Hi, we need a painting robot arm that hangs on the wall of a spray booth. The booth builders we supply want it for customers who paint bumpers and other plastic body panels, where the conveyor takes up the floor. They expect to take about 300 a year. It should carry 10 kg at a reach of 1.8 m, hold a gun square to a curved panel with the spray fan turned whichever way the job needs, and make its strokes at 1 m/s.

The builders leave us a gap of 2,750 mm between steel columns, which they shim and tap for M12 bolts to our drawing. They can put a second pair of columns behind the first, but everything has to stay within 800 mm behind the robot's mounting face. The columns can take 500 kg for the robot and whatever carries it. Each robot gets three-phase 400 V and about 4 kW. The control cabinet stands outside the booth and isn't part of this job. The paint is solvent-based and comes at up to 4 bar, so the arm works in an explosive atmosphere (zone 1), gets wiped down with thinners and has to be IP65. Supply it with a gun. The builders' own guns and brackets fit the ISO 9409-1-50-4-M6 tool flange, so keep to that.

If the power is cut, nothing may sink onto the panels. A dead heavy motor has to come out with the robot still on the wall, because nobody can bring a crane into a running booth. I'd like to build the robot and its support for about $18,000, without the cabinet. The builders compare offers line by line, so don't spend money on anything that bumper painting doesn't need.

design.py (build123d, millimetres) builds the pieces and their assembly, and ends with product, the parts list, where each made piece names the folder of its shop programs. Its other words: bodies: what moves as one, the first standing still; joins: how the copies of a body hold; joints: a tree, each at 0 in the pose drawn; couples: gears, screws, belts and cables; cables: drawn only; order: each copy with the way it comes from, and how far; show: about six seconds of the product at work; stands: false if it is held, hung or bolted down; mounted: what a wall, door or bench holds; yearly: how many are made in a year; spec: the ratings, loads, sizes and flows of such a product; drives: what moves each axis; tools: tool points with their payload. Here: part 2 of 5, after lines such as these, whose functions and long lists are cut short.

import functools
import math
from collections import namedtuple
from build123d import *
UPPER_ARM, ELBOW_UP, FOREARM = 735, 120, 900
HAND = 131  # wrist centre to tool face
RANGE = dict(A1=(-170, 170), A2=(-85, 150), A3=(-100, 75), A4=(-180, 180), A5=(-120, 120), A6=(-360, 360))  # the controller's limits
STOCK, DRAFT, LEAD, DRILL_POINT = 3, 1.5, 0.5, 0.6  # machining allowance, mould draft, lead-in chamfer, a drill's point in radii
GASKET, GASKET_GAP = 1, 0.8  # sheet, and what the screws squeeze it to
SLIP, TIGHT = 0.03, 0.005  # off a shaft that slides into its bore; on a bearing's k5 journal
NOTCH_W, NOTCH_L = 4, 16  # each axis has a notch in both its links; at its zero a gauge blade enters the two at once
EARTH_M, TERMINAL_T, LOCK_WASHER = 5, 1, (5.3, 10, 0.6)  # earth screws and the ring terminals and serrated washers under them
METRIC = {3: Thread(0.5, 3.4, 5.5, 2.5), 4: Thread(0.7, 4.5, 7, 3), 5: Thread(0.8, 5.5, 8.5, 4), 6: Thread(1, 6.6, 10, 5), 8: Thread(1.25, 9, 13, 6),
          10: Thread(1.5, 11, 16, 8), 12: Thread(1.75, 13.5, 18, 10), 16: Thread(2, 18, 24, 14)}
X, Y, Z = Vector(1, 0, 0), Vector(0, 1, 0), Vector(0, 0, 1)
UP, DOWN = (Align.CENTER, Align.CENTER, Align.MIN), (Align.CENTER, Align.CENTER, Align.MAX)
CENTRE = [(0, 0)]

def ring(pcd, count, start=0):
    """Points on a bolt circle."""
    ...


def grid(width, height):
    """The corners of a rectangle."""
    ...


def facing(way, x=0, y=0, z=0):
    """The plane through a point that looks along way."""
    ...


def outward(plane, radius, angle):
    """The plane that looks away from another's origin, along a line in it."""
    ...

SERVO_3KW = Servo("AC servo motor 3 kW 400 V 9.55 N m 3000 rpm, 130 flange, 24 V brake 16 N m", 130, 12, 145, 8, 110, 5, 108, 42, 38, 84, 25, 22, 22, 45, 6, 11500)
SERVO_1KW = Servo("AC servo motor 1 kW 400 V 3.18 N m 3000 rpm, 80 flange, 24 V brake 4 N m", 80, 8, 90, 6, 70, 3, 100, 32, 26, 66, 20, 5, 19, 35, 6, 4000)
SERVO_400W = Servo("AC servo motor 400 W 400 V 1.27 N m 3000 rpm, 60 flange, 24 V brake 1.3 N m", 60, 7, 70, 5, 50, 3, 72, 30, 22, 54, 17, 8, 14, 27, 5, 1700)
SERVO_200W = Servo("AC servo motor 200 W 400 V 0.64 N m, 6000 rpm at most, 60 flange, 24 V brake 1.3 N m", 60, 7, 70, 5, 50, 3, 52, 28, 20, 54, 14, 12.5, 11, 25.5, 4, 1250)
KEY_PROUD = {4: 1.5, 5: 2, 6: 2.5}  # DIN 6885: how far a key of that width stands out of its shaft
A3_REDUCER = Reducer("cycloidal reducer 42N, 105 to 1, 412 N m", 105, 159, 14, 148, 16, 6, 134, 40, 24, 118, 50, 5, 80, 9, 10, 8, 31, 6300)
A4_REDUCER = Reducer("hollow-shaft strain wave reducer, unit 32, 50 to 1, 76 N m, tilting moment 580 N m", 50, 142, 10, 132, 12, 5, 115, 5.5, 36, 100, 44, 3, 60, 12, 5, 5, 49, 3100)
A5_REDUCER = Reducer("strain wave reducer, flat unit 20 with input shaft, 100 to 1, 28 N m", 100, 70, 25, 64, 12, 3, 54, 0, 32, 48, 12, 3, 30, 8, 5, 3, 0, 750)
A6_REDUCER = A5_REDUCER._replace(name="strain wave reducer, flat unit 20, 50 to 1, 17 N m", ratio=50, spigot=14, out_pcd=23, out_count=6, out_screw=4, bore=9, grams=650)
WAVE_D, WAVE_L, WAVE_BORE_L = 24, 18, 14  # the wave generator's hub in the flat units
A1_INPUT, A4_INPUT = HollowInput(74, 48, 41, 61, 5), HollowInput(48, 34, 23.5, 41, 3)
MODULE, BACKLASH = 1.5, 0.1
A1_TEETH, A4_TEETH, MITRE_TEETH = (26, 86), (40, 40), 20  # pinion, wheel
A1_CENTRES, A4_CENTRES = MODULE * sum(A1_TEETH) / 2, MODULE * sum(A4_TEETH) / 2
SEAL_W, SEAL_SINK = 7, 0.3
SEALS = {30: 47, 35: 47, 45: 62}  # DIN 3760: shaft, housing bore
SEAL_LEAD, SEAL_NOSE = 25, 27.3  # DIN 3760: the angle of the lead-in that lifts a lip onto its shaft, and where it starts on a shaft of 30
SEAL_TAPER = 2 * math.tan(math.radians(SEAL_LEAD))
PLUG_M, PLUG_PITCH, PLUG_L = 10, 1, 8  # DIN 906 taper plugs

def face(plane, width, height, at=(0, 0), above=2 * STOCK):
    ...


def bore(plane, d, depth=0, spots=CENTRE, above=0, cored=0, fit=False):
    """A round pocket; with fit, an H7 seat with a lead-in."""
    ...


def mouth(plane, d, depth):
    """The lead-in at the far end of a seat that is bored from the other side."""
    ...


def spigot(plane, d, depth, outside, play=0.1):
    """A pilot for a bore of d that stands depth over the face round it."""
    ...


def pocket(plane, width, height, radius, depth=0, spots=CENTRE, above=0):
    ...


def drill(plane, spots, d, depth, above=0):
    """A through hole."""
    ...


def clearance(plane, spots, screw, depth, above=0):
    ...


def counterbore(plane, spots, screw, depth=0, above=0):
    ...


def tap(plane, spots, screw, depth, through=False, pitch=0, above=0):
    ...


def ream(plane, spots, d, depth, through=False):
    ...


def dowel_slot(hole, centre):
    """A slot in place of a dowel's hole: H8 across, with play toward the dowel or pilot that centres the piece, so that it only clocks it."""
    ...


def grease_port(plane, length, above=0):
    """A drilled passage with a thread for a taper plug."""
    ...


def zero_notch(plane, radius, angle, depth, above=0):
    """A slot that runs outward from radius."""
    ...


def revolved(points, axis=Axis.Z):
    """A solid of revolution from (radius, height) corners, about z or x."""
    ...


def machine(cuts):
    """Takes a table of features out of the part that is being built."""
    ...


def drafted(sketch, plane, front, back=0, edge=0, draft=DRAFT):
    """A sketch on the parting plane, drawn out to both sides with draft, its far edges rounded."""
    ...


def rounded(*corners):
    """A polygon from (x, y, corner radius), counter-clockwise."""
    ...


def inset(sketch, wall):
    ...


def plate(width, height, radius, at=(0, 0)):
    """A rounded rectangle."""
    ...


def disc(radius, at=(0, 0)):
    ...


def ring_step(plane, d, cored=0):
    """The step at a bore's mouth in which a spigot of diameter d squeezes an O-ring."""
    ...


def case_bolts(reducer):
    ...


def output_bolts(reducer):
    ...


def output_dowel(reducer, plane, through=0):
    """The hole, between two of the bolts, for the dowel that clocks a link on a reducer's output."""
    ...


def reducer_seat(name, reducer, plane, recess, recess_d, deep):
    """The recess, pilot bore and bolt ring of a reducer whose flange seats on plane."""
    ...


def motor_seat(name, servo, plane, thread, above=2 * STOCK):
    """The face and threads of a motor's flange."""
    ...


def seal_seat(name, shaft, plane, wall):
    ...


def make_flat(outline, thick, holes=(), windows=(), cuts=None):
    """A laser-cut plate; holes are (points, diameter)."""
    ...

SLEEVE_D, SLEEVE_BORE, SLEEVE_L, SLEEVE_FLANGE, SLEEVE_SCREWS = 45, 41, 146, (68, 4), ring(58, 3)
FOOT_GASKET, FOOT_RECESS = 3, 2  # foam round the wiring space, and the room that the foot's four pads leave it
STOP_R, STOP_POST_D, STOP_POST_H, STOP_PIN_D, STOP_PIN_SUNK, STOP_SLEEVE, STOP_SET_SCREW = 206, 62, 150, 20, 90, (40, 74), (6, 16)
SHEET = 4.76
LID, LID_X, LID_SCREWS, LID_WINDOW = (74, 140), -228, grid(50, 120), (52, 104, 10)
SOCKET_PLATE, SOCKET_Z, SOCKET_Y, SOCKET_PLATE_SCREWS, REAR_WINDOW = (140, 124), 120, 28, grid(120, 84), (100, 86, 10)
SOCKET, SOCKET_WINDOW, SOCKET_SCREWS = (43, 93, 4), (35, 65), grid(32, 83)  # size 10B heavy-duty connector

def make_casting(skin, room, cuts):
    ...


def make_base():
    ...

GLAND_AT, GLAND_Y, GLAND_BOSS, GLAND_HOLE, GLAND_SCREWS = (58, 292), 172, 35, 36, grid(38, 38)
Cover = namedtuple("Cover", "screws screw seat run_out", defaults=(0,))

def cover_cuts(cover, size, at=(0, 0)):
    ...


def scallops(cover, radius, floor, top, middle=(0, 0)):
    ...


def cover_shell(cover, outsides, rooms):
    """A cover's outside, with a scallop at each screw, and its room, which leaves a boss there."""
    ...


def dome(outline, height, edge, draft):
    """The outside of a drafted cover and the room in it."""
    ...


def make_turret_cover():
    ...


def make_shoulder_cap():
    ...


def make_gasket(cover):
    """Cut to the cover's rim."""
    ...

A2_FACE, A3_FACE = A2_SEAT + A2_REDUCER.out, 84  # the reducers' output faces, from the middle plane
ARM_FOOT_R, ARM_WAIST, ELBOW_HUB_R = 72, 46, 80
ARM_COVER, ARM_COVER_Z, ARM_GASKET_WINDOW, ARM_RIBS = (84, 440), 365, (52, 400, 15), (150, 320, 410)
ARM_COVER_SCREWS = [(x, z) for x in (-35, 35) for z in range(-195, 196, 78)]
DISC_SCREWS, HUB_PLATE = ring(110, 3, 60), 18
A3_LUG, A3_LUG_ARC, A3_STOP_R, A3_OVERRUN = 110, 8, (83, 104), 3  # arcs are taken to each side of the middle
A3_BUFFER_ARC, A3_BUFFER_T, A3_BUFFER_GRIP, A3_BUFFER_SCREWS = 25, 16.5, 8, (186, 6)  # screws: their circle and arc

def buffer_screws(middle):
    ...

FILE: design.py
# ------------------------------------------------------------------ elbow
# The housing is drawn square to its cover's face; the forearm points ELBOW_TILT below that.
ELBOW_TILT, ELBOW_RIGHT, ELBOW_LEFT, ELBOW_TOP, ELBOW_FRONT, ELBOW_HUB = 20, 88, 128, 130, 141, 104
ELBOW_MIDDLE = (ELBOW_LEFT - ELBOW_RIGHT) / 2
ELBOW_SIDE = [(-100, -41, 94), (-41, -100, 94), (41, -100, 94), (100, -41, 60), (100, -6, 10), (154, -6, 8), (205.5, 135.5, 10), (-54, 135.5, 10), (-64, 104, 14), (-82, 92, 12), (-100, 44, 60)]
ELBOW_RING_R, ELBOW_PARTING = 106, -80
ELBOW_WALL, A3_SEAT, A3_FLOOR, A3_MOTOR_Y = 7, A3_FACE - A3_REDUCER.out, 16, 0
ELBOW_CAP_R, ELBOW_CAP_Y, ELBOW_CAP_H, ELBOW_OPENING = 90, 135, 32, 140
ELBOW_GLAND_AT = (133, 62)
ELBOW_TAPER = (50, 0.22)  # behind this x the left side runs in, so much a millimetre
ELBOW_COVER_SCREWS = [(-43, y) for y in (-74, 8, 90)] + [(185, ELBOW_MIDDLE + y) for y in (-94, 0, 94)] + [(72, ELBOW_MIDDLE + y) for y in (-96, 96)]
ELBOW_WINDOW, ELBOW_WINDOW_AT = (202, 158), (73, 15)
NOSE_SCREWS = [(y, k * z) for y, z in ((-64, 55), (64, 55), (110, 46)) for k in (-1, 1)]
NOSE_DOWELS, NOSE_DOWEL_D, NOSE_DOWEL_DEPTH = [(-70, 38), (114, -30)], 6, 7  # the nose takes the first in a hole, the second in a slot
GEAR_CASE_R, GEAR_ROOM_R = 45, 33
ELBOW_CAP = Cover(ring(162, 4, 45), 5, 8, 16)
A4_AXIS = Rot(0, ELBOW_TILT, 0) * Pos(0, 0, ELBOW_UP)
A3_PLANE, A3_SEAL, A3_MOTOR = facing(-Y, y=-A3_SEAT), facing(-Y, y=-A3_FLOOR), facing(Y, y=A3_MOTOR_Y)
ELBOW_LID, ELBOW_END, ELBOW_FACE = facing(Z, z=ELBOW_TOP), facing(Y, y=ELBOW_CAP_Y), facing(-Y, y=-ELBOW_RIGHT)
ELBOW_NOSE = Plane(A4_AXIS * facing(X, ELBOW_FRONT).location)
ELBOW_GLAND = facing(-Y, ELBOW_GLAND_AT[0], -ELBOW_RIGHT, ELBOW_GLAND_AT[1])
A3_INLET, ELBOW_PORT_R = outward(facing(-Y, y=-10.5), 99, -90), 61  # the inlet runs into one of the two ports that clamp the casting on the mill
A3_BUFFERS = [A3_LUG - ELBOW_TILT + limit + k * (A3_OVERRUN + A3_LUG_ARC + A3_BUFFER_ARC) for limit, k in zip(RANGE["A3"], (-1, 1))]
RING_EAR, RING_HOLES = (26, (-82, 33)), [(-93, 35), (68, 64)]  # an ear on the ring: radius, middle; two threads for accessories
TYPE_PLATE, TYPE_PLATE_Y, ELBOW_DRAFT = (24, 84, 0.46), 40, 1.05
BACK_TOP, BACK_FOOT = (Vector(x, ELBOW_PARTING, z) for x, z, _ in ELBOW_SIDE[-2:])
ELBOW_BACK = Plane(Plane(0.55 * BACK_TOP + 0.45 * BACK_FOOT, BACK_TOP - BACK_FOOT, (BACK_TOP - BACK_FOOT).cross(Y)).location * Rot(-ELBOW_DRAFT, 0, 0) * Pos(0, TYPE_PLATE_Y - ELBOW_PARTING))
ELBOW_CUTS = {
    "clamp ports": tap(facing(Y, y=A3_MOTOR_Y + STOCK), ring(2 * ELBOW_PORT_R, 2, 90), PLUG_M, A3_FLOOR + STOCK, through=True, pitch=PLUG_PITCH),
    "A3 inlet": grease_port(A3_INLET, -A3_INLET.origin.Z - ELBOW_PORT_R),
    **reducer_seat("A3", A3_REDUCER, A3_PLANE, ELBOW_RIGHT - A3_SEAT, A3_REDUCER.od + 5, A3_SEAT - A3_FLOOR),
    **seal_seat("A3", A3_REDUCER.bore - 1, A3_SEAL, A3_FLOOR + STOCK),
    "gland face": bore(ELBOW_GLAND, 2 * GLAND_BOSS + 2, above=2 * STOCK),
    "gland hole": bore(ELBOW_GLAND, GLAND_HOLE, 18),
    "gland threads": tap(ELBOW_GLAND, GLAND_SCREWS, 4, 8),
    "accessory threads": tap(ELBOW_FACE, RING_HOLES, 5, 8),
    "A3 zero notch": zero_notch(ELBOW_FACE, ELBOW_HUB_R, -90 - ELBOW_TILT, 4),
    "buffer threads": tap(ELBOW_FACE, [spot for middle in A3_BUFFERS for spot in buffer_screws(middle)], 8, 19),
    "cap face": bore(ELBOW_END, 2 * ELBOW_CAP_R + 8, above=2 * STOCK, cored=ELBOW_OPENING - 8),
    "cap threads": tap(ELBOW_END, ELBOW_CAP.screws, 5, 10),
    **motor_seat("A3", SERVO_1KW, A3_MOTOR, 11),
    "A3 motor pilot": bore(A3_MOTOR, SERVO_1KW.pilot, SERVO_1KW.pilot_h + 1, fit=True),
    "cover face": face(ELBOW_LID, 300, 250, (75, ELBOW_MIDDLE)),
    "cover threads": tap(ELBOW_LID, ELBOW_COVER_SCREWS, 5, 11),
    "nose face": face(ELBOW_NOSE, 250, 200, (ELBOW_MIDDLE, -5)),
    "nose window": pocket(ELBOW_NOSE, A4_CENTRES + 2 * GEAR_CASE_R + 4, 2 * GEAR_CASE_R + 4, GEAR_CASE_R, 36, [(A4_CENTRES / 2, 0)]),
    "nose threads": tap(ELBOW_NOSE, NOSE_SCREWS, 6, 13),
    "nose dowels": ream(ELBOW_NOSE, NOSE_DOWELS, NOSE_DOWEL_D, 10),
}


def elbow_taper(wall):
    """What the housing lacks at its rear left corner, moved in by wall."""
    (x, slope), y = ELBOW_TAPER, ELBOW_LEFT - wall
    with BuildPart(mode=Mode.PRIVATE) as wedge:
        with BuildSketch():
            Polygon((x - 200, y - 200 * slope), (x + 50, y + 50 * slope), (x - 200, y + 50 * slope), align=None)
        extrude(amount=200, both=True)
    return wedge.part


@functools.cache
def elbow_housing_skin():
    parting = facing(-Y, y=ELBOW_PARTING)
    with BuildPart() as skin:
        add(drafted(rounded(*ELBOW_SIDE), parting, ELBOW_RIGHT + ELBOW_PARTING, ELBOW_LEFT - ELBOW_PARTING, edge=5, draft=ELBOW_DRAFT))
        add(drafted(disc(ELBOW_RING_R), parting, ELBOW_RIGHT + ELBOW_PARTING, 10, edge=3, draft=3))
        add(drafted(disc(*RING_EAR), parting, ELBOW_RIGHT + ELBOW_PARTING, 10, edge=3, draft=3))
        add(elbow_taper(0), mode=Mode.SUBTRACT)
        add(drafted(disc(ELBOW_CAP_R + 2), facing(Y, y=ELBOW_LEFT - 40), ELBOW_CAP_Y + STOCK - ELBOW_LEFT + 40, draft=2))
        add(drafted(disc(GLAND_BOSS - 1, ELBOW_GLAND_AT), facing(-Y, y=-ELBOW_RIGHT + 2), 2 + STOCK, draft=10))
    return skin.part


@functools.cache
def elbow_housing_room():
    with BuildPart() as room:
        add(drafted(inset(rounded(*ELBOW_SIDE), ELBOW_WALL), facing(-Y, y=ELBOW_WALL - ELBOW_RIGHT), 0, ELBOW_RIGHT - ELBOW_WALL + ELBOW_LEFT - 10, draft=ELBOW_DRAFT))
        add(elbow_taper(10), mode=Mode.SUBTRACT)
        with Locations(ELBOW_LID.offset(-15), ELBOW_NOSE.offset(-17)):  # frames for the cover's and the nose's screws
            Box(600, 600, 40, align=UP, mode=Mode.SUBTRACT)
        with Locations(facing(-Y, y=-A3_SEAT + 20)):  # the reducer's housing and the motor's bulkhead
            Cylinder(ELBOW_HUB - 4, 60, align=UP, mode=Mode.SUBTRACT)
        with Locations(facing(-Y, y=A3_MOTOR_Y + STOCK)):
            Cylinder(A3_REDUCER.body / 2 + ELBOW_WALL + 1, 60, align=UP, mode=Mode.SUBTRACT)
        with Locations(facing(-Y, RING_EAR[1][0], -A3_SEAT + 19, RING_EAR[1][1])):
            Cylinder(RING_EAR[0], 60, align=UP, mode=Mode.SUBTRACT)
        with Locations(A3_INLET):
            Cylinder(PLUG_M + 1, 32, align=DOWN, mode=Mode.SUBTRACT)
        with Locations(ELBOW_GLAND):
            Cylinder(GLAND_BOSS, 14, align=DOWN, mode=Mode.SUBTRACT)
        with BuildSketch(ELBOW_LID.offset(-20)):
            with Locations(ELBOW_WINDOW_AT):
                RectangleRounded(*ELBOW_WINDOW, 24)
        extrude(amount=28)
        with Locations(ELBOW_END.offset(STOCK)):
            Cylinder(ELBOW_OPENING / 2, 56, align=DOWN)
        with Locations(A3_SEAL):
            Cylinder(A3_REDUCER.body / 2 - STOCK, ELBOW_RIGHT - A3_FLOOR, align=UP)
        with Locations(A3_PLANE.offset(STOCK)):
            Cylinder(A3_REDUCER.od / 2 - STOCK, ELBOW_RIGHT - A3_SEAT - STOCK, align=UP)
    return room.part


def make_elbow_housing():
    return make_casting(elbow_housing_skin(), elbow_housing_room(), ELBOW_CUTS)


ELBOW_ROOF = [(-STOCK, -57, 197, 108), (15, -45, 196, 107), (46, -23, 122, 105.5), (51.5, -18, 106, 105), (54.7, -13, 93, 103), (56, -7, 82, 98)]  # height, rear, front, half width
ELBOW_CEILING = [(-STOCK, -51, 192, 103.5), (11, -42, 191, 102.5), (51, -12, 88, 99)]
ELBOW_COVER = Cover(ELBOW_COVER_SCREWS[:6], 5, 10)
ELBOW_SIDE_SEAT = 46  # the two side screws sit high, in tall bosses
ROOF_BOSS_H = 17  # from the roof to the underside of the dimple's and the pad's bosses
DIMPLE, DIMPLE_AT = (8, 15, 4), (72, 94)  # a tapped seat sunk in the roof: radius of its floor and of its rim, depth
CHANNEL, CHANNEL_Y, CHANNEL_STUDS = (130, 44, 5), -24, [(x, y) for x in (10, 72) for y in (-46, -2)]  # an accessory pad sunk in the roof
ELBOW_COVER_CUTS = cover_cuts(ELBOW_COVER, (256, 216), (71, ELBOW_MIDDLE)) | {
    "side screw holes": clearance(facing(-Z), [(x, -y) for x, y in ELBOW_COVER_SCREWS[6:]], 5, ELBOW_SIDE_SEAT),
    "accessory threads": tap(facing(Z, z=ELBOW_ROOF[-1][0] - CHANNEL[2]), CHANNEL_STUDS, 5, 7),
    "accessory thread in the dimple": tap(facing(Z, z=ELBOW_ROOF[-1][0] - DIMPLE[2]), [DIMPLE_AT], 5, 7)}


def elbow_roof(rows, radius):
    with BuildPart(mode=Mode.PRIVATE) as roof:
        for z, rear, front, half in rows:
            with BuildSketch(Plane.XY.offset(z)):
                right, left, (x, slope) = ELBOW_MIDDLE - half, ELBOW_MIDDLE + half, ELBOW_TAPER
                add(rounded((rear, right, radius), (front, right, radius), (front, left, radius), (x, left, 60), (rear, left - (x - rear) * slope, radius)))
        loft(ruled=True)
    return roof.part


@functools.cache
def elbow_cover_shell():
    top = ELBOW_ROOF[-1][0]
    with BuildPart(mode=Mode.PRIVATE) as room:
        add(elbow_roof(ELBOW_CEILING, 8))
        add(drafted(plate(CHANNEL[0] + 10, CHANNEL[1] + 26, 12, (40, -CHANNEL_Y)), facing(-Z, z=top), ROOF_BOSS_H, draft=8), mode=Mode.SUBTRACT)
        add(drafted(disc(DIMPLE[1] + 2), facing(-Z, *DIMPLE_AT, top), ROOF_BOSS_H, draft=25), mode=Mode.SUBTRACT)
        add(scallops(Cover(ELBOW_COVER_SCREWS, 5, 0, 20), 9, -STOCK, top, ELBOW_WINDOW_AT), mode=Mode.SUBTRACT)  # the screws' bosses run into the wall
    outside, inside = cover_shell(ELBOW_COVER, [elbow_roof(ELBOW_ROOF, 12)], [room.part])
    with BuildPart() as skin:
        add(outside)
        add(drafted(plate(CHANNEL[0] + 20, CHANNEL[1] + 2, 6, (40, -CHANNEL_Y)), facing(-Z, z=top + 1), CHANNEL[2] + 1, draft=25), mode=Mode.SUBTRACT)
        with Locations(*[Pos(x, y, top - CHANNEL[2]) for x, y in CHANNEL_STUDS]):
            Cone(8, 11, CHANNEL[2] + 1, align=UP, mode=Mode.SUBTRACT)
        with Locations(*[Pos(x, y, ELBOW_SIDE_SEAT) for x, y in ELBOW_COVER_SCREWS[6:]]):
            Cone(6, 10, top - ELBOW_SIDE_SEAT + 1, align=UP, mode=Mode.SUBTRACT)
        with Locations((*DIMPLE_AT, top)):
            Cone(*DIMPLE, align=DOWN, mode=Mode.SUBTRACT)
    return skin.part, inside


@functools.cache
def make_elbow_cover():
    return make_casting(*elbow_cover_shell(), ELBOW_COVER_CUTS)


ELBOW_CAP_CUTS = cover_cuts(ELBOW_CAP, (2 * ELBOW_CAP_R, 2 * ELBOW_CAP_R))


@functools.cache
def elbow_cap_shell():
    outside, room = dome(disc(ELBOW_CAP_R), ELBOW_CAP_H, 14, 6)
    return cover_shell(ELBOW_CAP, [outside], [room])


@functools.cache
def make_elbow_cap():
    return make_casting(*elbow_cap_shell(), ELBOW_CAP_CUTS)


# ------------------------------------------------------------------ nose and A4 gear case, on the elbow's front face
NOSE_FLANGE, NOSE_FLANGE_H, NOSE_R, NOSE_H = (204, 134), 10, 77, 33
CLIP_AT, CLIP_BOSS = (-80, 29), (13, 16)  # radius, height
A4_SEAT, GEAR_CASE_H, GEAR_CASE_FLOOR, A4_SLEEVE_D = 18, 28, 7, 30
GEAR_CASE_SCREWS, A4_SLEEVE_SCREWS = [(-39, 0), (-12, -37), (-12, 37), (36, -39), (36, 39), (99, 0)], ring(42, 2, 90)
GEAR_CASE_DOWELS = [(62, -39), (62, 39)]  # the case takes the first in a hole, the second in a slot
A4_PLANE, NOSE_BACK, GEAR_MIDDLE = facing(Z, z=A4_SEAT), facing(-Z), (A4_CENTRES / 2, 0)
NOSE_HOLE_AT, NOSE_SLOT_AT = [(x, -y) for x, y in NOSE_DOWELS]
NOSE_CUTS = {
    "flange face": face(NOSE_BACK, NOSE_FLANGE[0] + 40, 2 * NOSE_R + 10, (ELBOW_MIDDLE, 0)),
    "wheel hole": bore(NOSE_BACK, 2 * GEAR_ROOM_R, A4_SEAT, cored=2 * GEAR_ROOM_R - 4 * STOCK),  # the gear case seals on a land 12 wide all round
    "pinion screw recess": bore(NOSE_BACK, 22, 8, [(A4_CENTRES, 0)]),
    "gear case threads": tap(NOSE_BACK, GEAR_CASE_SCREWS, 4, 7),
    "dowel hole": ream(NOSE_BACK, [NOSE_HOLE_AT], NOSE_DOWEL_D, NOSE_DOWEL_DEPTH),
    "dowel slot": dowel_slot(ream(NOSE_BACK, [NOSE_SLOT_AT], NOSE_DOWEL_D, NOSE_DOWEL_DEPTH), NOSE_HOLE_AT),
    "gear case dowel holes": ream(NOSE_BACK, GEAR_CASE_DOWELS, 4, 6.5),
    "front face": face(facing(Z, z=NOSE_H), 2 * NOSE_R + 10, 2 * NOSE_R + 10),
    "clip thread": tap(facing(Z, z=CLIP_BOSS[1]), [CLIP_AT], 4, 8),
    "A4 inlet": tap(facing(Z, NOSE_R + 10, z=NOSE_FLANGE_H), CENTRE, PLUG_M, NOSE_FLANGE_H, through=True, pitch=PLUG_PITCH),
    "A4 zero notch": zero_notch(facing(Z, z=NOSE_H), A4_REDUCER.od / 2 - 3, -60, 5),
    **reducer_seat("A4", A4_REDUCER, A4_PLANE, NOSE_H - A4_SEAT, A4_REDUCER.od + 1, A4_REDUCER.rear + 1),
    "flange screw seats": counterbore(facing(Z, z=NOSE_FLANGE_H - 1), NOSE_SCREWS, 6, above=NOSE_H),
    "flange holes": clearance(facing(Z, z=NOSE_FLANGE_H - 1), NOSE_SCREWS, 6, NOSE_FLANGE_H - 1),
}
NOSE_CUTS["A4 case pilot"] = NOSE_CUTS["A4 case pilot"]._replace(cored=2 * GEAR_ROOM_R)
A4_MOTOR, GEAR_CASE_REAR = facing(-Z, A4_CENTRES, z=-GEAR_CASE_H), facing(-Z, z=-GEAR_CASE_H)
GEAR_CASE_CUTS = {
    "gear room": pocket(Plane.XY, A4_CENTRES + 2 * GEAR_ROOM_R, 2 * GEAR_ROOM_R, GEAR_ROOM_R - 0.5, GEAR_CASE_H - GEAR_CASE_FLOOR, [GEAR_MIDDLE]),
    "dowel hole": ream(Plane.XY, GEAR_CASE_DOWELS[:1], 4, 6.5),
    "dowel slot": dowel_slot(ream(Plane.XY, GEAR_CASE_DOWELS[1:], 4, 6.5), GEAR_CASE_DOWELS[0]),
    "motor pilot": bore(A4_MOTOR, SERVO_400W.pilot, SERVO_400W.pilot_h + 0.5, fit=True),
    "motor shaft hole": bore(A4_MOTOR, SERVO_400W.neck + 1, GEAR_CASE_FLOOR + 1),
    "sleeve hole": bore(GEAR_CASE_REAR, A4_SLEEVE_D + 0.2, GEAR_CASE_FLOOR + 1),
    "sleeve O-ring step": ring_step(GEAR_CASE_REAR, A4_SLEEVE_D, A4_SLEEVE_D),
    "motor threads": tap(A4_MOTOR, ring(SERVO_400W.pcd, 4, 45), 5, GEAR_CASE_FLOOR + 3),
    "sleeve threads": tap(GEAR_CASE_REAR, A4_SLEEVE_SCREWS, 3, GEAR_CASE_FLOOR, through=True),
    "counterbores": counterbore(GEAR_CASE_REAR, GEAR_CASE_SCREWS, 4, 8.5),
    "screw holes": clearance(GEAR_CASE_REAR, GEAR_CASE_SCREWS, 4, GEAR_CASE_H),
}

@functools.cache
def nose_skin():
    parting, floor = Plane.XY.offset(-STOCK), A4_SEAT - A4_REDUCER.rear - 1 + STOCK
    with BuildPart() as skin:
        add(drafted(disc(NOSE_R), parting, NOSE_H + 2 * STOCK, draft=2))
        add(drafted(plate(*NOSE_FLANGE, 14, (ELBOW_MIDDLE, 0)), parting, NOSE_FLANGE_H + STOCK, draft=2))
        add(drafted(disc(CLIP_BOSS[0], CLIP_AT), parting, CLIP_BOSS[1] + STOCK, draft=2))
        add(revolved([(0, -STOCK), (29, -STOCK), (30, floor), (53, floor), (54, A4_SEAT + STOCK), (67, A4_SEAT + STOCK), (68, NOSE_H + STOCK), (0, NOSE_H + STOCK)]), mode=Mode.SUBTRACT)
    return skin.part


def make_nose():
    return make_casting(nose_skin(), None, NOSE_CUTS)


def make_a4_gear_case():
    with BuildPart() as case:
        with BuildSketch():
            with Locations(GEAR_MIDDLE):
                SlotCenterToCenter(A4_CENTRES, 2 * GEAR_CASE_R)
        extrude(amount=-GEAR_CASE_H)
        machine(GEAR_CASE_CUTS)
    return case.part


# ------------------------------------------------------------------ forearm tube
TUBE_FROM, FOREARM_TUBE, TUBE_ROLL = 236, 272, 45  # its screw pockets lie on the diagonals
TUBE_OUTSIDE = [(53, 0), (52, 16), (47.5, 55), (45.5, 110), (45.5, 160), (48, 203), (56, 240), (60, 260), (60, FOREARM_TUBE)]
TUBE_INSIDE = [(36, -8), (36, 80), (39, 110), (39, 205), (36, 215), (36, FOREARM_TUBE + STOCK)]  # the hub's screws and their driver pass through
ROOT_PILOT, ROOT_SCREWS, ROOT_DOWEL_R, TIP_DOWEL_R, TUBE_DOWEL = 80, ring(90, 8, 22.5), 46, 50, 5
ROOT_FLUTE = (32, 13, 62)  # its two faces from the axis, its start, its length
TIP_PILOT, TIP_SCREWS, TIP_FLANGE, TIP_POCKET = 80, ring(104, 4, 12) + ring(104, 4, -12), 14, (46, 45, 56)  # pocket: width, floor, length
TUBE_TIP = facing(Z, z=FOREARM_TUBE)
FOREARM_TUBE_CUTS = {
    "tip face": face(TUBE_TIP, 135, 135),
    "fork pilot": bore(TUBE_TIP, TIP_PILOT, 5, cored=64, fit=True),
    "tip holes": clearance(TUBE_TIP, TIP_SCREWS, 6, TIP_FLANGE + 2),
    "tip dowel hole": ream(TUBE_TIP, ring(2 * TIP_DOWEL_R, 1, -TUBE_ROLL), TUBE_DOWEL, TUBE_DOWEL + 1),
    "root end": face(facing(-Z, z=-5), 120, 120),
    "root pilot": spigot(facing(-Z, z=-5), ROOT_PILOT, 5, 112),
    "root threads": tap(facing(-Z), ROOT_SCREWS, 6, 14),
    "root dowel hole": ream(facing(-Z), ring(2 * ROOT_DOWEL_R, 1, TUBE_ROLL), TUBE_DOWEL, TUBE_DOWEL + 1),
}
for name, way in (("front", -Y), ("back", Y), ("right", X), ("left", -X)):
    FOREARM_TUBE_CUTS[f"{name} screw pocket"] = pocket(facing(way, *(way * TIP_POCKET[1] + Z * (FOREARM_TUBE - TIP_FLANGE - TIP_POCKET[2] / 2))), TIP_POCKET[0], TIP_POCKET[2], 5, above=18)
    if way.Y:
        FOREARM_TUBE_CUTS[f"{name} flutes"] = pocket(facing(way, *(way * ROOT_FLUTE[0] + Z * (ROOT_FLUTE[1] + ROOT_FLUTE[2] / 2))), 16, ROOT_FLUTE[2], 3.5,
                                                     spots=[(k * (ROOT_FLUTE[0] + 8), 0) for k in (-1, 1)], above=12)


@functools.cache
def forearm_tube_skin():
    with BuildPart() as skin:
        with BuildSketch(Plane.XZ):
            with BuildLine():
                Spline(*TUBE_OUTSIDE)
                Polyline(TUBE_OUTSIDE[-1], (59.5, FOREARM_TUBE + STOCK), (34, FOREARM_TUBE + 5), (0, FOREARM_TUBE + 5), (0, -10), (35, -10), (43, -8), (45, -5), (53, -STOCK), TUBE_OUTSIDE[0])
            make_face()
        revolve(axis=Axis.Z)
    return skin.part


@functools.cache
def forearm_tube_room():
    (r0, z0), (r1, z1) = TUBE_INSIDE[0], TUBE_INSIDE[-1]
    return revolved([(0, z0 - 4), (r0, z0 - 4), *TUBE_INSIDE[1:-1], (r1, z1 + 4), (0, z1 + 4)])


def make_forearm_tube():
    return make_casting(forearm_tube_skin(), forearm_tube_room(), FOREARM_TUBE_CUTS)


# ------------------------------------------------------------------ fork, about the wrist centre
FORK_REAR, FORK_SIDE, FORK_R, FORK_CROWN, FORK_SPAN = TUBE_FROM + FOREARM_TUBE - FOREARM, 48, 47, 52, 282
FORK_NECK = [(60, FORK_REAR + 14), (54, -352), (50, -320), (45, -270)]  # radius, x
CHEEK_IN, NOTCH_X, CHEEK_CORE, WRIST_SIDE = 29, -78, 50, 28
CHEEK_BORE, HOUSING_SCREWS, A5_REAR = 56, ring(65, 8), WRIST_SIDE + A5_REDUCER.out
A5_BELT, A6_BELT, BAY_X, BAY = 147, 219, -190, (200, 63)  # the belts' centre distances and the motors' window
MOTOR_PLATE, PLATE_SCREWS, PLATE_TRAVEL = (78, 83, 4.76), grid(52, 71), (5, 2)  # travel: to slip the belt on, to tension it
SIDE_COVER, SIDE_COVER_H = Cover([(x, k * 42) for x in (-18, -98, -280) for k in (-1, 1)], 4, 7), 31
FORK_END = facing(-X, FORK_REAR)
FORK_SIDES = {"right": facing(-Y, y=-FORK_SIDE), "left": facing(Y, y=FORK_SIDE)}
FORK_CUTS = {"pilot end": face(FORK_END.offset(4), 135, 135), "tube pilot": spigot(FORK_END.offset(4), TIP_PILOT, 4, 128),
             "tube threads": tap(FORK_END, ring(104, 4, TUBE_ROLL + 12) + ring(104, 4, TUBE_ROLL - 12), 6, 13), "tube dowel hole": ream(FORK_END, [(TIP_DOWEL_R, 0)], TUBE_DOWEL, TUBE_DOWEL + 1)}
for (name, plane), centres in zip(FORK_SIDES.items(), (A5_BELT, A6_BELT)):
    FORK_CUTS |= {f"{name} cover face": pocket(plane, FORK_SPAN + 2 * FORK_R + 4, 2 * FORK_CROWN + 6, FORK_R, spots=[(-FORK_SPAN / 2, 0)], above=2 * STOCK),
                  f"{name} window": pocket(plane, *BAY, 10, 12, [(BAY_X, 0)]),
                  f"{name} flute": pocket(plane.offset(4), 40, 13, 6, spots=[(-356, 0)], above=10),
                  f"{name} plate threads": tap(plane, [(x - centres, y) for x, y in PLATE_SCREWS], 4, 7),
                  f"{name} cover threads": tap(plane, SIDE_COVER.screws, 4, 8)}
A5_PLANE = facing(-Y, y=A5_REDUCER.thick - A5_REAR)
FORK_CUTS |= {"A5 case pilot": bore(FORK_SIDES["right"], A5_REDUCER.od, FORK_SIDE + A5_PLANE.origin.Y, cored=CHEEK_CORE - 4, fit=True),
              "A5 case threads": tap(A5_PLANE, case_bolts(A5_REDUCER), A5_REDUCER.screw, -A5_PLANE.origin.Y - CHEEK_IN, through=True),
              "cheek bores": bore(A5_PLANE, CHEEK_BORE, FORK_SIDE - A5_PLANE.origin.Y + STOCK + 1, cored=CHEEK_CORE - 4, fit=True), "left cheek bore": mouth(FORK_SIDES["left"], CHEEK_BORE, 6),
              "left cheek threads": tap(FORK_SIDES["left"], HOUSING_SCREWS, 3, 8)}
for name, way in (("top", Z), ("bottom", -Z)):
    FORK_CUTS |= {f"{name} half of the notch": pocket(facing(way, z=-way.Z), 160, 2 * CHEEK_IN, 10, spots=[(NOTCH_X + 80, 0)], above=FORK_CROWN + 4),
                  f"{name} flute": pocket(facing(way, z=way.Z * 50), 60, 13, 6, spots=[(-340, 0)], above=12)}
FORK_CUTS["A5 zero notch"] = zero_notch(facing(-Z, z=-FORK_CROWN), CHEEK_IN - NOTCH_L / 2, -90, 9)


def stadium(radius):
    with BuildSketch(mode=Mode.PRIVATE) as outline:
        with Locations((-FORK_SPAN / 2, 0)):
            SlotCenterToCenter(FORK_SPAN, 2 * radius)
    return outline.sketch


@functools.cache
def fork_skin():
    with BuildPart() as skin:
        for y, radius in ((-FORK_SIDE - STOCK, FORK_R - 0.5), (0, FORK_CROWN), (FORK_SIDE + STOCK, FORK_R - 0.5)):
            with BuildSketch(Plane.XZ.offset(y)):
                add(stadium(radius))
        loft()
        add(revolved([(0, FORK_REAR - 9), (29, FORK_REAR - 9), (43, FORK_REAR - 7), (45, FORK_REAR - 5), (60, FORK_REAR - STOCK), *FORK_NECK, (0, FORK_NECK[-1][1])], Axis.X))
    return skin.part


@functools.cache
def fork_room():
    """The motors' bay with its windows, the cable way through the neck, and the gap between the cheeks."""
    with BuildPart() as room:
        add(drafted(plate(216, 88, 14, (BAY_X - 4, 0)), Plane.XZ, FORK_SIDE - 11, FORK_SIDE - 11, edge=6, draft=3))
        add(drafted(plate(BAY[0] - 4, BAY[1] - 4, 10, (BAY_X, 0)), Plane.XZ, FORK_SIDE + 4, FORK_SIDE + 4, draft=0.5))
        add(revolved([(0, FORK_REAR - 11), (30, FORK_REAR - 11), (30, FORK_REAR + 6), (42, FORK_REAR + 22), (42, -335), (36, -295), (0, -295)], Axis.X))
        add(drafted(plate(150, 130, 8, (NOTCH_X + STOCK + 75, 0)), Plane.XZ, CHEEK_IN - STOCK, CHEEK_IN - STOCK, edge=7))
    return room.part


def make_fork():
    return make_casting(fork_skin(), fork_room(), FORK_CUTS)


SIDE_COVER_CUTS = cover_cuts(SIDE_COVER, (FORK_SPAN + 2 * FORK_R, 2 * FORK_R), (-FORK_SPAN / 2, 0))


@functools.cache
def side_cover_shell():
    outside, room = dome(stadium(FORK_R), SIDE_COVER_H, 7, 3)
    return cover_shell(SIDE_COVER, [outside], [room])


@functools.cache
def make_side_cover():
    return make_casting(*side_cover_shell(), SIDE_COVER_CUTS)


def make_motor_plate():
    """Slots let the motor slide to tension its belt."""
    with BuildPart() as part:
        with BuildSketch():
            RectangleRounded(*MOTOR_PLATE[:2], 5)
            with Locations(*[(x + (PLATE_TRAVEL[1] - PLATE_TRAVEL[0]) / 2, y) for x, y in PLATE_SCREWS]):
                SlotCenterToCenter(sum(PLATE_TRAVEL), METRIC[4].clear + 0.3, mode=Mode.SUBTRACT)
            Circle(SERVO_200W.pilot / 2 + 0.15, mode=Mode.SUBTRACT)
        extrude(amount=MOTOR_PLATE[2])
        machine(MOTOR_PLATE_CUTS)
    return part.part


MOTOR_PLATE_CUTS = {"motor threads": tap(facing(-Z), ring(SERVO_200W.pcd, 4, 45), 5, MOTOR_PLATE[2], through=True)}

# ------------------------------------------------------------------ wrist body, x toward the tool
WRIST_R, WRIST_WALL = 45, 6
A6_SEAT, WRIST_NOSE = 84, [(27, 0), (27, 63), (41, 78), (41, 108)]  # radius, x
CROSS_BORE, CARRIER_SCREWS, A6_BORE, A6_SLEEVE_X, A6_SLEEVE_SCREWS = 40, ring(47, 6), 34, 76, ring(43, 4, 22.5)
WRIST_LEFT, WRIST_RIGHT, A6_PLANE, A6_SLEEVE_SEAT = facing(Y, y=WRIST_SIDE), facing(-Y, y=-WRIST_SIDE), facing(X, A6_SEAT), facing(X, A6_SLEEVE_X)
WRIST_CUTS = {
    "left face": bore(WRIST_LEFT, 2 * WRIST_R + 4, above=2 * STOCK),
    "cross bore": bore(WRIST_LEFT, CROSS_BORE, 2 * WRIST_SIDE - WRIST_WALL, fit=True),
    "A5 pilot": ream(facing(Y, y=WRIST_WALL - WRIST_SIDE), CENTRE, A5_REDUCER.spigot, WRIST_WALL + STOCK, through=True),
    "carrier threads": tap(WRIST_LEFT, CARRIER_SCREWS, 3, 7),
    "A5 zero notch": zero_notch(WRIST_LEFT, WRIST_R - 6, 90, 8),
    "right face": bore(WRIST_RIGHT, 2 * WRIST_R + 4, above=2 * STOCK),
    "A5 screw holes": clearance(WRIST_RIGHT, output_bolts(A5_REDUCER), A5_REDUCER.out_screw, WRIST_WALL),
    "A5 dowel hole": output_dowel(A5_REDUCER, WRIST_RIGHT, WRIST_WALL),
    "nose face": face(facing(X, WRIST_NOSE[-1][1]), 95, 95),
    "A6 pilot": bore(facing(X, WRIST_NOSE[-1][1]), A6_REDUCER.od, WRIST_NOSE[-1][1] - A6_SEAT, fit=True),
    "sleeve recess": bore(A6_PLANE, 52, A6_SEAT - A6_SLEEVE_X),
    "sleeve bore": bore(A6_SLEEVE_SEAT, A6_BORE, A6_SLEEVE_X - 8, fit=True),
    "A6 case threads": tap(A6_PLANE, case_bolts(A6_REDUCER), 3, 7.5),
    "sleeve threads": tap(A6_SLEEVE_SEAT, A6_SLEEVE_SCREWS, 3, 6.5),
    "A6 zero notch": zero_notch(facing(X, WRIST_NOSE[-1][1]), A6_REDUCER.od / 2 - 3, 180, 6),
    "gear inlet": grease_port(facing(Z, z=WRIST_R), WRIST_R - CROSS_BORE / 2 + 1),
    "gear outlet": grease_port(facing(-Z, z=-WRIST_R), WRIST_R - CROSS_BORE / 2 + 1),
}


@functools.cache
def wrist_body_skin():
    end = WRIST_NOSE[-1][1]
    with BuildPart() as skin:
        add(drafted(disc(WRIST_R), Plane.XZ, WRIST_SIDE + STOCK, WRIST_SIDE + STOCK))
        add(revolved([(0, 0), *WRIST_NOSE, (40.5, end + 2), (0, end + 5.5)], Axis.X))
    return skin.part


def make_wrist_body():
    return make_casting(wrist_body_skin(), None, WRIST_CUTS)


# outside and inside list (diameter, z) from the low end to the high end.
Turned = namedtuple("Turned", "outside inside cuts", defaults=((), {}))
Bearing = namedtuple("Bearing", "name bore inner outer od width grams")
SHAFT_BEARING, CHEEK_BEARING = Bearing("BEARING 6801", 12, 14.9, 15.3, 21, 5, 6), Bearing("deep groove ball bearing 6806-2RS, 30 x 42 x 7", 30, 34, 34.4, 42, 7, 24)
# Both have rubber seals and C3 clearance. Only their inner rings are pressed; the outer rings slide in H7 seats, with this much room along the axis.
SHAFT_FLOAT, CHEEK_FLOAT = 0.05, 1
MITRE_BACK, SHAFT_END, CROSS_SPAN, CHEEK_BEARING_Y = 25, 11, 52, 45  # from the wrist centre: the mitre gears' backs, the outer bearing, the cheek's bearing
A5_TRACK, HOUSING_MOUTH, HOUSING_FLANGE = 35, 36, 8  # a lip seal in the housing's mouth keeps the booth off the cheek's bearing
A5_SEAL_Y, HOUSING_END = HOUSING_MOUTH + SEAL_SINK + SEAL_W, FORK_SIDE + HOUSING_FLANGE
PULLEY_Y, PULLEY_L, SHAFT_KEY = FORK_SIDE + SERVO_200W.neck_l, SERVO_200W.shaft_l - SERVO_200W.neck_l, (4, 10, 2.5)  # key: width, length, keyway depth
A1_WHEEL_W, A4_WHEEL_W, WHEEL_PILOT = 20, 12, 3
HUB_FROM, HUB_WEB, HUB_SKIRT = ELBOW_FRONT + A4_SEAT + A4_REDUCER.out, 16.5, A4_SEAT + A4_REDUCER.out - NOSE_H - 2
HUB_L, HUB_SCREW_SEAT = TUBE_FROM - HUB_FROM, 18
A4_SLEEVE_L = GEAR_CASE_H + A4_SEAT + A4_REDUCER.out + HUB_WEB + 1
FLANGE_T, FLANGE_RECESS = HAND - A6_SEAT - A6_REDUCER.out, 10.5  # 6.5 stay free over the screws' heads


def steps(*lengths):
    """A stepped outline from z, diameter, z, diameter ... z."""
    return [(d, z) for z0, d, z1 in zip(lengths[::2], lengths[1::2], lengths[2::2]) for z in (z0, z1)]


def seal_lead(shaft, nose, end, side=1):
    """The corners of the lead-in for a lip seal, at a shaft's high (1) or low (-1) end."""
    return [(shaft, end - side * (shaft - nose) / SEAL_TAPER), (nose, end)][::side]


def tip(teeth):
    return MODULE * (teeth + 2)


def keyway(z):
    return pocket(facing(X, SHAFT_END / 2, z=z), SHAFT_KEY[0], SHAFT_KEY[1], SHAFT_KEY[0] / 2, SHAFT_KEY[2])


def bevel_shaft(span, shoulder, end):
    """A mitre gear's shaft, with the wrist centre as its origin; its collar and the gear's hub hold it between two bearings, and it is relieved between them."""
    journal, near, far = SHAFT_BEARING.bore + TIGHT, MITRE_BACK + SHAFT_BEARING.width + 0.5, span - SHAFT_BEARING.width - 0.5
    outside = [*steps(11, SHAFT_END - SLIP, MITRE_BACK), *steps(MITRE_BACK + 1, journal, near), *steps(near + 1, SHAFT_BEARING.bore - 0.3, far - 1), *steps(far, journal, span, 14.5, shoulder, SHAFT_END - SLIP, end)]
    return Turned(outside, (), {"gear keyway": keyway(MITRE_BACK - 7.5), "drive keyway": keyway((shoulder + end) / 2)})


def bearing_pair(start, span):
    seat, width = SHAFT_BEARING.od, SHAFT_BEARING.width
    return steps(start, seat, MITRE_BACK + width, 18, span - width - SHAFT_FLOAT, seat, span)


A1_SLEEVE = Turned(steps(-SLEEVE_FLANGE[1], SLEEVE_FLANGE[0], 0, SLEEVE_D, SLEEVE_L), steps(-SLEEVE_FLANGE[1], SLEEVE_BORE, SLEEVE_L),
                   {"screw holes": clearance(facing(-Z, z=-SLEEVE_FLANGE[1]), SLEEVE_SCREWS, 4, SLEEVE_FLANGE[1])})
A4_SLEEVE = Turned([*steps(-3, 49, 0), (A4_SLEEVE_D, 0), *seal_lead(A4_SLEEVE_D, SEAL_NOSE, A4_SLEEVE_L)], steps(-3, A4_SLEEVE_D - 5, A4_SLEEVE_L),
                   {"screw holes": clearance(facing(-Z, z=-3), A4_SLEEVE_SCREWS, 3, 3)})
STOP_PIN = Turned(steps(-STOP_PIN_SUNK, STOP_PIN_D - SLIP, STOP_SLEEVE[1], 27, STOP_SLEEVE[1] + 4))
A1_WHEEL = Turned(steps(0, tip(A1_TEETH[1]), A1_WHEEL_W), steps(0, A1_INPUT.bore, A1_WHEEL_W - WHEEL_PILOT, A1_INPUT.d + SLIP, A1_WHEEL_W),
                  {"counterbores": counterbore(facing(-Z), ring(A1_INPUT.pcd, 6), 5, 5), "screw holes": clearance(facing(-Z), ring(A1_INPUT.pcd, 6), 5, A1_WHEEL_W - WHEEL_PILOT)})
A4_WHEEL = Turned(steps(0, tip(A4_TEETH[1]), A4_WHEEL_W), steps(0, A4_INPUT.bore, A4_WHEEL_W - WHEEL_PILOT, A4_INPUT.d + SLIP, A4_WHEEL_W),
                  {"screw holes": clearance(facing(-Z), ring(A4_INPUT.pcd, 6), 3, A4_WHEEL_W - WHEEL_PILOT)})
A1_PINION_W, A4_PINION_W, A4_PINION_HUB = SERVO_3KW.shaft_l - SERVO_3KW.neck_l + 1, SERVO_400W.shaft_l - SERVO_400W.neck_l + 0.5, 5
A1_PINION = Turned(steps(0, tip(A1_TEETH[0]), A1_PINION_W), steps(0, SERVO_3KW.shaft, A1_PINION_W))
A4_PINION = Turned(steps(0, 30, A4_PINION_HUB, tip(A4_TEETH[0]), A4_PINION_W), steps(0, SERVO_400W.shaft, A4_PINION_W))
HUB_REAR, HUB_FRONT = facing(-Z), facing(Z, z=HUB_L)
FOREARM_HUB = Turned([(128, -HUB_SKIRT), (128, 4 - HUB_SKIRT), (106, HUB_L)],
                     steps(-HUB_SKIRT, A4_REDUCER.body + 2, 0, A4_REDUCER.spigot, HUB_WEB - SEAL_W, SEALS[A4_SLEEVE_D], HUB_WEB, 2 * TUBE_INSIDE[0][0], HUB_L - 6, ROOT_PILOT, HUB_L),
                     {"output holes": clearance(HUB_REAR, output_bolts(A4_REDUCER), A4_REDUCER.out_screw, HUB_WEB), "A4 dowel hole": output_dowel(A4_REDUCER, HUB_REAR),
                      "tube screw counterbores": counterbore(HUB_REAR, ROOT_SCREWS, 6, HUB_SCREW_SEAT), "tube screw holes": clearance(HUB_REAR, ROOT_SCREWS, 6, HUB_L),
                      "A4 zero notch": zero_notch(HUB_REAR.offset(HUB_SKIRT), A4_REDUCER.body / 2 - 2, 60, 6), "tube dowel hole": ream(HUB_FRONT, [(ROOT_DOWEL_R, 0)], TUBE_DOWEL, TUBE_DOWEL + 1),
                      "A4 outlet": grease_port(facing(-Y, y=-59, z=7), 20, above=2), "A4 outlet passage": drill(facing(-Y, y=-59, z=7), CENTRE, 4, 59 - A4_REDUCER.spigot / 2 + 1)})
CROSS_SHAFT, A6_SHAFT = bevel_shaft(CROSS_SPAN, PULLEY_Y, PULLEY_Y + PULLEY_L), bevel_shaft(A6_SLEEVE_X + 3, A6_SEAT, A6_SEAT + WAVE_BORE_L - 0.5)
A6_SHAFT.cuts["end thread"] = tap(facing(Z, z=A6_SHAFT.outside[-1][1]), CENTRE, 4, 9)  # its screw draws the wave generator against the collar
BEVEL_CARRIER = Turned([*steps(MITRE_BACK - 1, CROSS_BORE - SLIP, WRIST_SIDE, 54, WRIST_SIDE + 4), (A5_TRACK, WRIST_SIDE + 4), *seal_lead(A5_TRACK, 33, CHEEK_BEARING_Y),
                        *steps(CHEEK_BEARING_Y, CHEEK_BEARING.bore + TIGHT, CROSS_SPAN)], bearing_pair(MITRE_BACK - 1, CROSS_SPAN),
                       {"screw holes": clearance(facing(Z, z=WRIST_SIDE + 4), CARRIER_SCREWS, 3, 4)})
A6_SLEEVE = Turned(steps(MITRE_BACK, A6_BORE - SLIP, A6_SLEEVE_X, 50, A6_SLEEVE_X + 3), bearing_pair(MITRE_BACK, A6_SLEEVE_X + 3), {"screw holes": clearance(facing(Z, z=A6_SLEEVE_X + 3), A6_SLEEVE_SCREWS, 3, 3)})
BEARING_HOUSING = Turned(steps(HOUSING_MOUTH, CHEEK_BORE - SLIP, FORK_SIDE, 72, HOUSING_END),
                         steps(HOUSING_MOUTH, SEALS[A5_TRACK], A5_SEAL_Y, CHEEK_BEARING.od, CHEEK_BEARING_Y + CHEEK_BEARING.width + CHEEK_FLOAT, 38, HOUSING_END),
                         {"screw holes": clearance(facing(Z, z=HOUSING_END), HOUSING_SCREWS, 3, HOUSING_FLANGE)})
TOOL_FACE, TOOL_SCREWS = facing(Z, z=FLANGE_T), ring(50, 4, 45)  # ISO 9409-1-50-4-M6
TOOL_FLANGE = Turned(steps(0, 63, FLANGE_T), steps(0, A6_REDUCER.spigot, FLANGE_T - FLANGE_RECESS, 31.5, FLANGE_T),
                     {"output holes": clearance(TOOL_FACE.offset(-FLANGE_RECESS), output_bolts(A6_REDUCER), 4, FLANGE_T - FLANGE_RECESS),
                      "A6 dowel hole": output_dowel(A6_REDUCER, TOOL_FACE.offset(-FLANGE_RECESS), FLANGE_T - FLANGE_RECESS), "A6 zero notch": zero_notch(TOOL_FACE, 28, 180, FLANGE_T),
                      "tool threads": tap(TOOL_FACE, TOOL_SCREWS, 6, FLANGE_T, through=True), "tool dowel hole": ream(TOOL_FACE, [(25, 0)], 6, 8)})


def turned_outline(piece, edge=0.3):
    """The half section as (radius, z), counter-clockwise, with its outer corners chamfered."""
    inside = piece.inside or [(0, piece.outside[0][1]), (0, piece.outside[-1][1])]
    corners, outline = [Vector(d / 2, z) for d, z in [*piece.outside, *inside[::-1]]], []
    for before, here, after in zip(corners[-1:] + corners, corners, corners[1:] + corners[:1]):
        a, b = (here - before).normalized(), (after - here).normalized()
        outline += [here - a * edge, here + b * edge] if a.cross(b).Z > 0.7 and here.X else [here]
    return [(round(p.X, 3), round(p.Y, 3)) for p in outline]


def flank(teeth, radius):
    """A point on the upper flank of a 20 degree involute tooth gap that lies on the x axis."""
    pitch, angle = MODULE * teeth / 2, math.radians(20)
    roll = math.acos(min(pitch * math.cos(angle) / radius, 1))
    half = (math.pi * MODULE + BACKLASH) / (4 * pitch) - math.tan(angle) + angle + math.tan(roll) - roll
    return radius * math.cos(half), radius * math.sin(half)


def tooth_gap(teeth):
    pitch = MODULE * teeth / 2
    side = [flank(teeth, pitch + k * MODULE) for k in (-1.25, 0, 1.1)]
    with BuildSketch(mode=Mode.PRIVATE) as gap:
        with BuildLine():
            ThreePointArc(*side)
            Line((side[0][0], 0), side[0])
            Line(side[-1], (side[-1][0] + MODULE, 0))
            mirror(about=Plane.XZ)
        make_face()
    return gap.sketch


def hub_keyway(shaft, key, z0, z1):
    """Cuts a DIN 6885 keyway into the part that is being built."""
    with Locations((0, 0, z0)):
        Box(shaft / 2 + KEY_PROUD[key] + 0.3, key + SLIP, z1 - z0, align=(Align.MIN, Align.CENTER, Align.MIN), mode=Mode.SUBTRACT)


def make_turned(piece, teeth=0, servo=None):
    low, high = piece.outside[0][1], piece.outside[-1][1]
    with BuildPart() as part:
        with BuildSketch(Plane.XZ):
            Polygon(*turned_outline(piece), align=None)
        revolve(axis=Axis.Z)
        if piece.cuts:
            machine(piece.cuts)
        if servo:
            hub_keyway(servo.shaft, servo.key, low, high)
        if teeth:
            gap = extrude(tooth_gap(teeth), high, dir=Z, mode=Mode.PRIVATE)
            with PolarLocations(0, teeth, 180 / teeth):
                add(gap, mode=Mode.SUBTRACT)
    return part.part


def make_a1_sleeve():
    return make_turned(A1_SLEEVE)


def make_a4_sleeve():
    return make_turned(A4_SLEEVE)


def make_stop_pin():
    return make_turned(STOP_PIN)


def make_a1_wheel():
    return make_turned(A1_WHEEL, A1_TEETH[1])


def make_a4_wheel():
    return make_turned(A4_WHEEL, A4_TEETH[1])


def make_a1_pinion():
    return make_turned(A1_PINION, A1_TEETH[0], SERVO_3KW)


def make_a4_pinion():
    return make_turned(A4_PINION, A4_TEETH[0], SERVO_400W)


def make_forearm_hub():
    return make_turned(FOREARM_HUB)


def make_cross_shaft():
    return make_turned(CROSS_SHAFT)


def make_a6_shaft():
    return make_turned(A6_SHAFT)


def make_bevel_carrier():
    return make_turned(BEVEL_CARRIER)


def make_a6_sleeve():
    return make_turned(A6_SLEEVE)


def make_bearing_housing():
    return make_turned(BEARING_HOUSING)


def make_tool_flange():
    return make_turned(TOOL_FLANGE)


# ------------------------------------------------------------------ sheet pieces and the battery board
HOLDER_PEGS, BOARD_OUTLETS = [(-6, -9.25), (6, 37.23)], [(-10, -38), (0, -38)]  # of the AA cell's holder; a header for each socket
RATING_PLATE, BOARD, BOARD_SCREWS, SPACER = (54, 76, 0.91), (46, 90, 1.6), grid(37, 60), 6
SHEET_TOP = Plane.XY.offset(SHEET)
LID_CUTS = {"board threads": tap(facing(-Z), BOARD_SCREWS, 3, SHEET, through=True)}
SOCKET_PLATE_CUTS = {"socket threads": tap(SHEET_TOP, [(x + k * SOCKET_Y, y) for k in (-1, 1) for x, y in SOCKET_SCREWS], 4, SHEET, through=True)}
BRACKET, BRACKET_X, GUN_X, GUN_SCREWS = (226, 54), 82, 48, [(0, -13), (0, 13)]
BRACKET_T, SPINE_D, SPINE_X, SPINE_M = 6.35, 22, 110, 20  # the hose bundle's conduit ends in a fitting
BRACKET_TOP = Plane.XY.offset(BRACKET_T)
BRACKET_CUTS = {"dowel hole": ream(BRACKET_TOP, TOOL_FLANGE.cuts["tool dowel hole"].spots, 6, BRACKET_T, through=True),
                "earth thread": tap(BRACKET_TOP, [(SPINE_X + 70, 0)], EARTH_M, BRACKET_T, through=True),
                "conduit thread": tap(BRACKET_TOP, [(SPINE_X, 0)], SPINE_M, BRACKET_T, through=True, pitch=1.5)}
ARM_COVER_T, DISC_T, DISC_R = 2.66, 1.21, 59.5
DISC_DOME = (44, 49, 7)  # radius of the crown and of its foot, height


def make_lid():
    return make_flat(plate(*LID, 4), SHEET, [(LID_SCREWS, METRIC[5].clear)], cuts=LID_CUTS)


def make_rating_plate():
    return make_flat(plate(*RATING_PLATE[:2], 2), RATING_PLATE[2])


def make_type_plate():
    return make_flat(plate(*TYPE_PLATE[:2], 2), TYPE_PLATE[2])


def make_socket_plate():
    windows = [plate(*SOCKET_WINDOW, 3, (k * SOCKET_Y, 0)) for k in (-1, 1)]
    return make_flat(plate(*SOCKET_PLATE, 6), SHEET, [(SOCKET_PLATE_SCREWS, METRIC[5].clear)], windows, SOCKET_PLATE_CUTS)


def make_arm_cover():
    return make_flat(plate(*ARM_COVER, 12), ARM_COVER_T, [(ARM_COVER_SCREWS, METRIC[4].clear)])


def make_gun_bracket():
    holes = [(TOOL_SCREWS + [(GUN_X + x, y) for x, y in GUN_SCREWS], METRIC[6].clear)]
    return make_flat(plate(*BRACKET, 2, (BRACKET_X, 0)), BRACKET_T, holes, cuts=BRACKET_CUTS)


def make_battery_board():
    return make_flat(plate(*BOARD[:2], 3), BOARD[2], [(BOARD_SCREWS, 3.2), (HOLDER_PEGS, 2.64)])


def disc_profile():
    """The hub disc's inner face from its crown, on z = 0, to its rim."""
    crown, foot, height = DISC_DOME
    with BuildLine(Plane.XZ, mode=Mode.PRIVATE) as profile:
        FilletPolyline((0, 0), (crown, 0), (foot, height), (DISC_R, height), radius=3)
    return profile.wire()


def make_hub_disc():
    with BuildPart() as part:
        with BuildSketch(Plane.XZ):
            with BuildLine():
                add(Plane.XZ.to_local_coords(disc_profile()))
                offset(amount=DISC_T, side=Side.RIGHT, closed=False)
                Line((0, 0), (0, -DISC_T))
                Line((DISC_R, DISC_DOME[2]), (DISC_R, DISC_DOME[2] - DISC_T))
                add(Plane.XZ.to_local_coords(disc_profile()))
            make_face()
        revolve(axis=Axis.Z)
        machine(DISC_CUTS)
    return part.part


DISC_CUTS = {"screw holes": clearance(facing(-Z, z=DISC_DOME[2] - DISC_T), DISC_SCREWS, 4, DISC_T, above=1)}


def make_lid_gasket():
    return make_flat(plate(*LID, 4), GASKET, [(LID_SCREWS, METRIC[5].clear)], [plate(*LID_WINDOW)])


def make_socket_gasket():
    return make_flat(plate(*SOCKET_PLATE, 6), GASKET, [(SOCKET_PLATE_SCREWS, METRIC[5].clear)], [plate(*REAR_WINDOW)])


def make_arm_gasket():
    return make_flat(plate(*ARM_COVER, 12), GASKET, [(ARM_COVER_SCREWS, METRIC[4].clear)], [plate(*ARM_GASKET_WINDOW)])


def make_foot_gasket():
    """Cut to the floor of the recess in the base's foot."""
    with BuildPart() as gasket:
        extrude(Pos(0, 0, -FOOT_RECESS) * make_base().faces().filter_by(Plane.XY).group_by(Axis.Z)[1][0], FOOT_GASKET, dir=Z)
    return gasket.part


def make_turret_gasket():
    return make_gasket(make_turret_cover())


def make_shoulder_gasket():
    return make_gasket(make_shoulder_cap())


def make_elbow_gasket():
    return make_gasket(make_elbow_cover())


def make_elbow_cap_gasket():
    return make_gasket(make_elbow_cap())


def make_side_gasket():
    return make_gasket(make_side_cover())


# ------------------------------------------------------------------ bought: motors
# A motor's flange lies on z = 0, its body above, its shaft below; key and socket lie toward +x. The socket is on the brake, and takes an angled plug.
SHAFT_THREAD = {22: 8, 19: 6, 14: 5, 11: 4}  # the thread in a shaft's end, by its diameter
Plug = namedtuple("Plug", "name thread height outlet cable grams")
PLUG_M23 = Plug("keyed angled hybrid plug M23, 630 V 28 A, power, brake and encoder", 23, 28, 17, 12.7, 110)
PLUG_M17 = Plug("keyed angled hybrid plug M17, 630 V 14 A, power, brake and encoder", 17, 22, 14, 9.7, 55)


def turned_solid(outside, inside=(), cuts=None):
    """A bought part of revolution, from stepped outlines."""
    inside = inside or [(0, outside[0][1]), (0, outside[-1][1])]
    with BuildPart() as part:
        add(revolved([(d / 2, z) for d, z in [*outside, *inside[::-1]]]))
        machine(cuts or {})
    return part.part

def servo_flat(servo):
    """From the axis to the flats of the body, which leave the screws' heads free."""
    return min(servo.flange / 2, (servo.pcd - METRIC[servo.screw].head) / 2 - 1)


def plug_of(servo):
    return PLUG_M23 if servo.flange > 100 else PLUG_M17


def brake_d(servo):
    return max(0.8 * servo.flange, servo.encoder_d + 2)


def servo_socket(servo):
    return {"socket": tap(facing(X, brake_d(servo) / 2 + 3, z=servo.stator + servo.brake / 2), CENTRE, plug_of(servo).thread, 7, pitch=1)}


def shaft_thread(servo):
    screw = SHAFT_THREAD[servo.shaft]
    return {"shaft thread": tap(facing(-Z, z=-servo.shaft_l), CENTRE, screw, 2 * screw + 4)}


def rotor_outline(servo, low, play=0):
    return steps(low, servo.neck + play, servo.thick + 10 - play, 0.55 * servo.flange + 8 * play, servo.stator - 12 + play, servo.shaft + play, servo.stator)


def shaft_key(shaft, key, z0, z1):
    """Adds a fitted key to the shaft that is being built."""
    with BuildSketch(mode=Mode.PRIVATE) as outline:
        SlotOverall(z1 - z0, key, rotation=90)
    extrude(facing(X, z=(z0 + z1) / 2) * outline.sketch, shaft / 2 + KEY_PROUD[key])


@functools.cache
def make_stator(servo):
    with BuildPart() as stator:
        with BuildSketch():
            Rectangle(servo.flange, servo.flange)
            Circle(0.65 * servo.flange, mode=Mode.INTERSECT)
            with Locations(*ring(servo.pcd, 4, 45)):
                Circle(METRIC[servo.screw].clear / 2, mode=Mode.SUBTRACT)
        extrude(amount=servo.thick)
        with BuildSketch():
            RegularPolygon(servo_flat(servo), 8, major_radius=False, rotation=22.5)
        extrude(amount=servo.stator)
        Cylinder((servo.pilot - SLIP) / 2, servo.pilot_h, align=DOWN)
        add(turned_solid(rotor_outline(servo, -servo.pilot_h, 0.1)), mode=Mode.SUBTRACT)
    return stator.part


@functools.cache
def make_rotor(servo):
    with BuildPart() as rotor:
        add(turned_solid(steps(-servo.shaft_l, servo.shaft, -servo.neck_l) + rotor_outline(servo, -servo.neck_l)[:-1] + [(servo.shaft, servo.stator + servo.brake + 8)]))
        shaft_key(servo.shaft, servo.key, 1.5 - servo.shaft_l, -servo.neck_l - 1.5)
        machine(shaft_thread(servo))
    return rotor.part


@functools.cache
def make_brake(servo):
    low, high, socket = servo.stator, servo.stator + servo.brake, servo_socket(servo)["socket"]
    with BuildPart() as brake:
        add(turned_solid(steps(low, brake_d(servo), high), steps(low, servo.shaft + 0.4, high)))
        with Locations(socket.plane):
            Cylinder(socket.size / 2 + 2, 8, align=DOWN)
        machine(servo_socket(servo))
    return brake.part


@functools.cache
def make_encoder(servo):
    low, high = servo.stator + servo.brake, servo.stator + servo.brake + servo.encoder
    return turned_solid([(servo.encoder_d, low), (servo.encoder_d, high - 4), (servo.encoder_d - 8, high)], steps(low, servo.shaft + 0.4, low + 9, 0, high))


@functools.cache
def make_plug(plug):
    """Its cable leaves toward +x."""
    with BuildPart() as shell:
        add(turned_solid(steps(-6, plug.thread, 0, plug.thread + 4, 6, plug.thread + 2, plug.height - 2) + [(plug.thread - 2, plug.height)]))
        with Locations(facing(X, z=plug.outlet)):
            Cylinder(plug.cable / 2 + 2, plug.thread, align=UP)
    return shell.part


# ------------------------------------------------------------------ bought: reducers
GEAR_FRONT = 14  # from an input gear's end to the output face


def output_threads(reducer):
    return {"output threads": tap(facing(Z, z=reducer.out), output_bolts(reducer), reducer.out_screw, 2 * reducer.out_screw)}
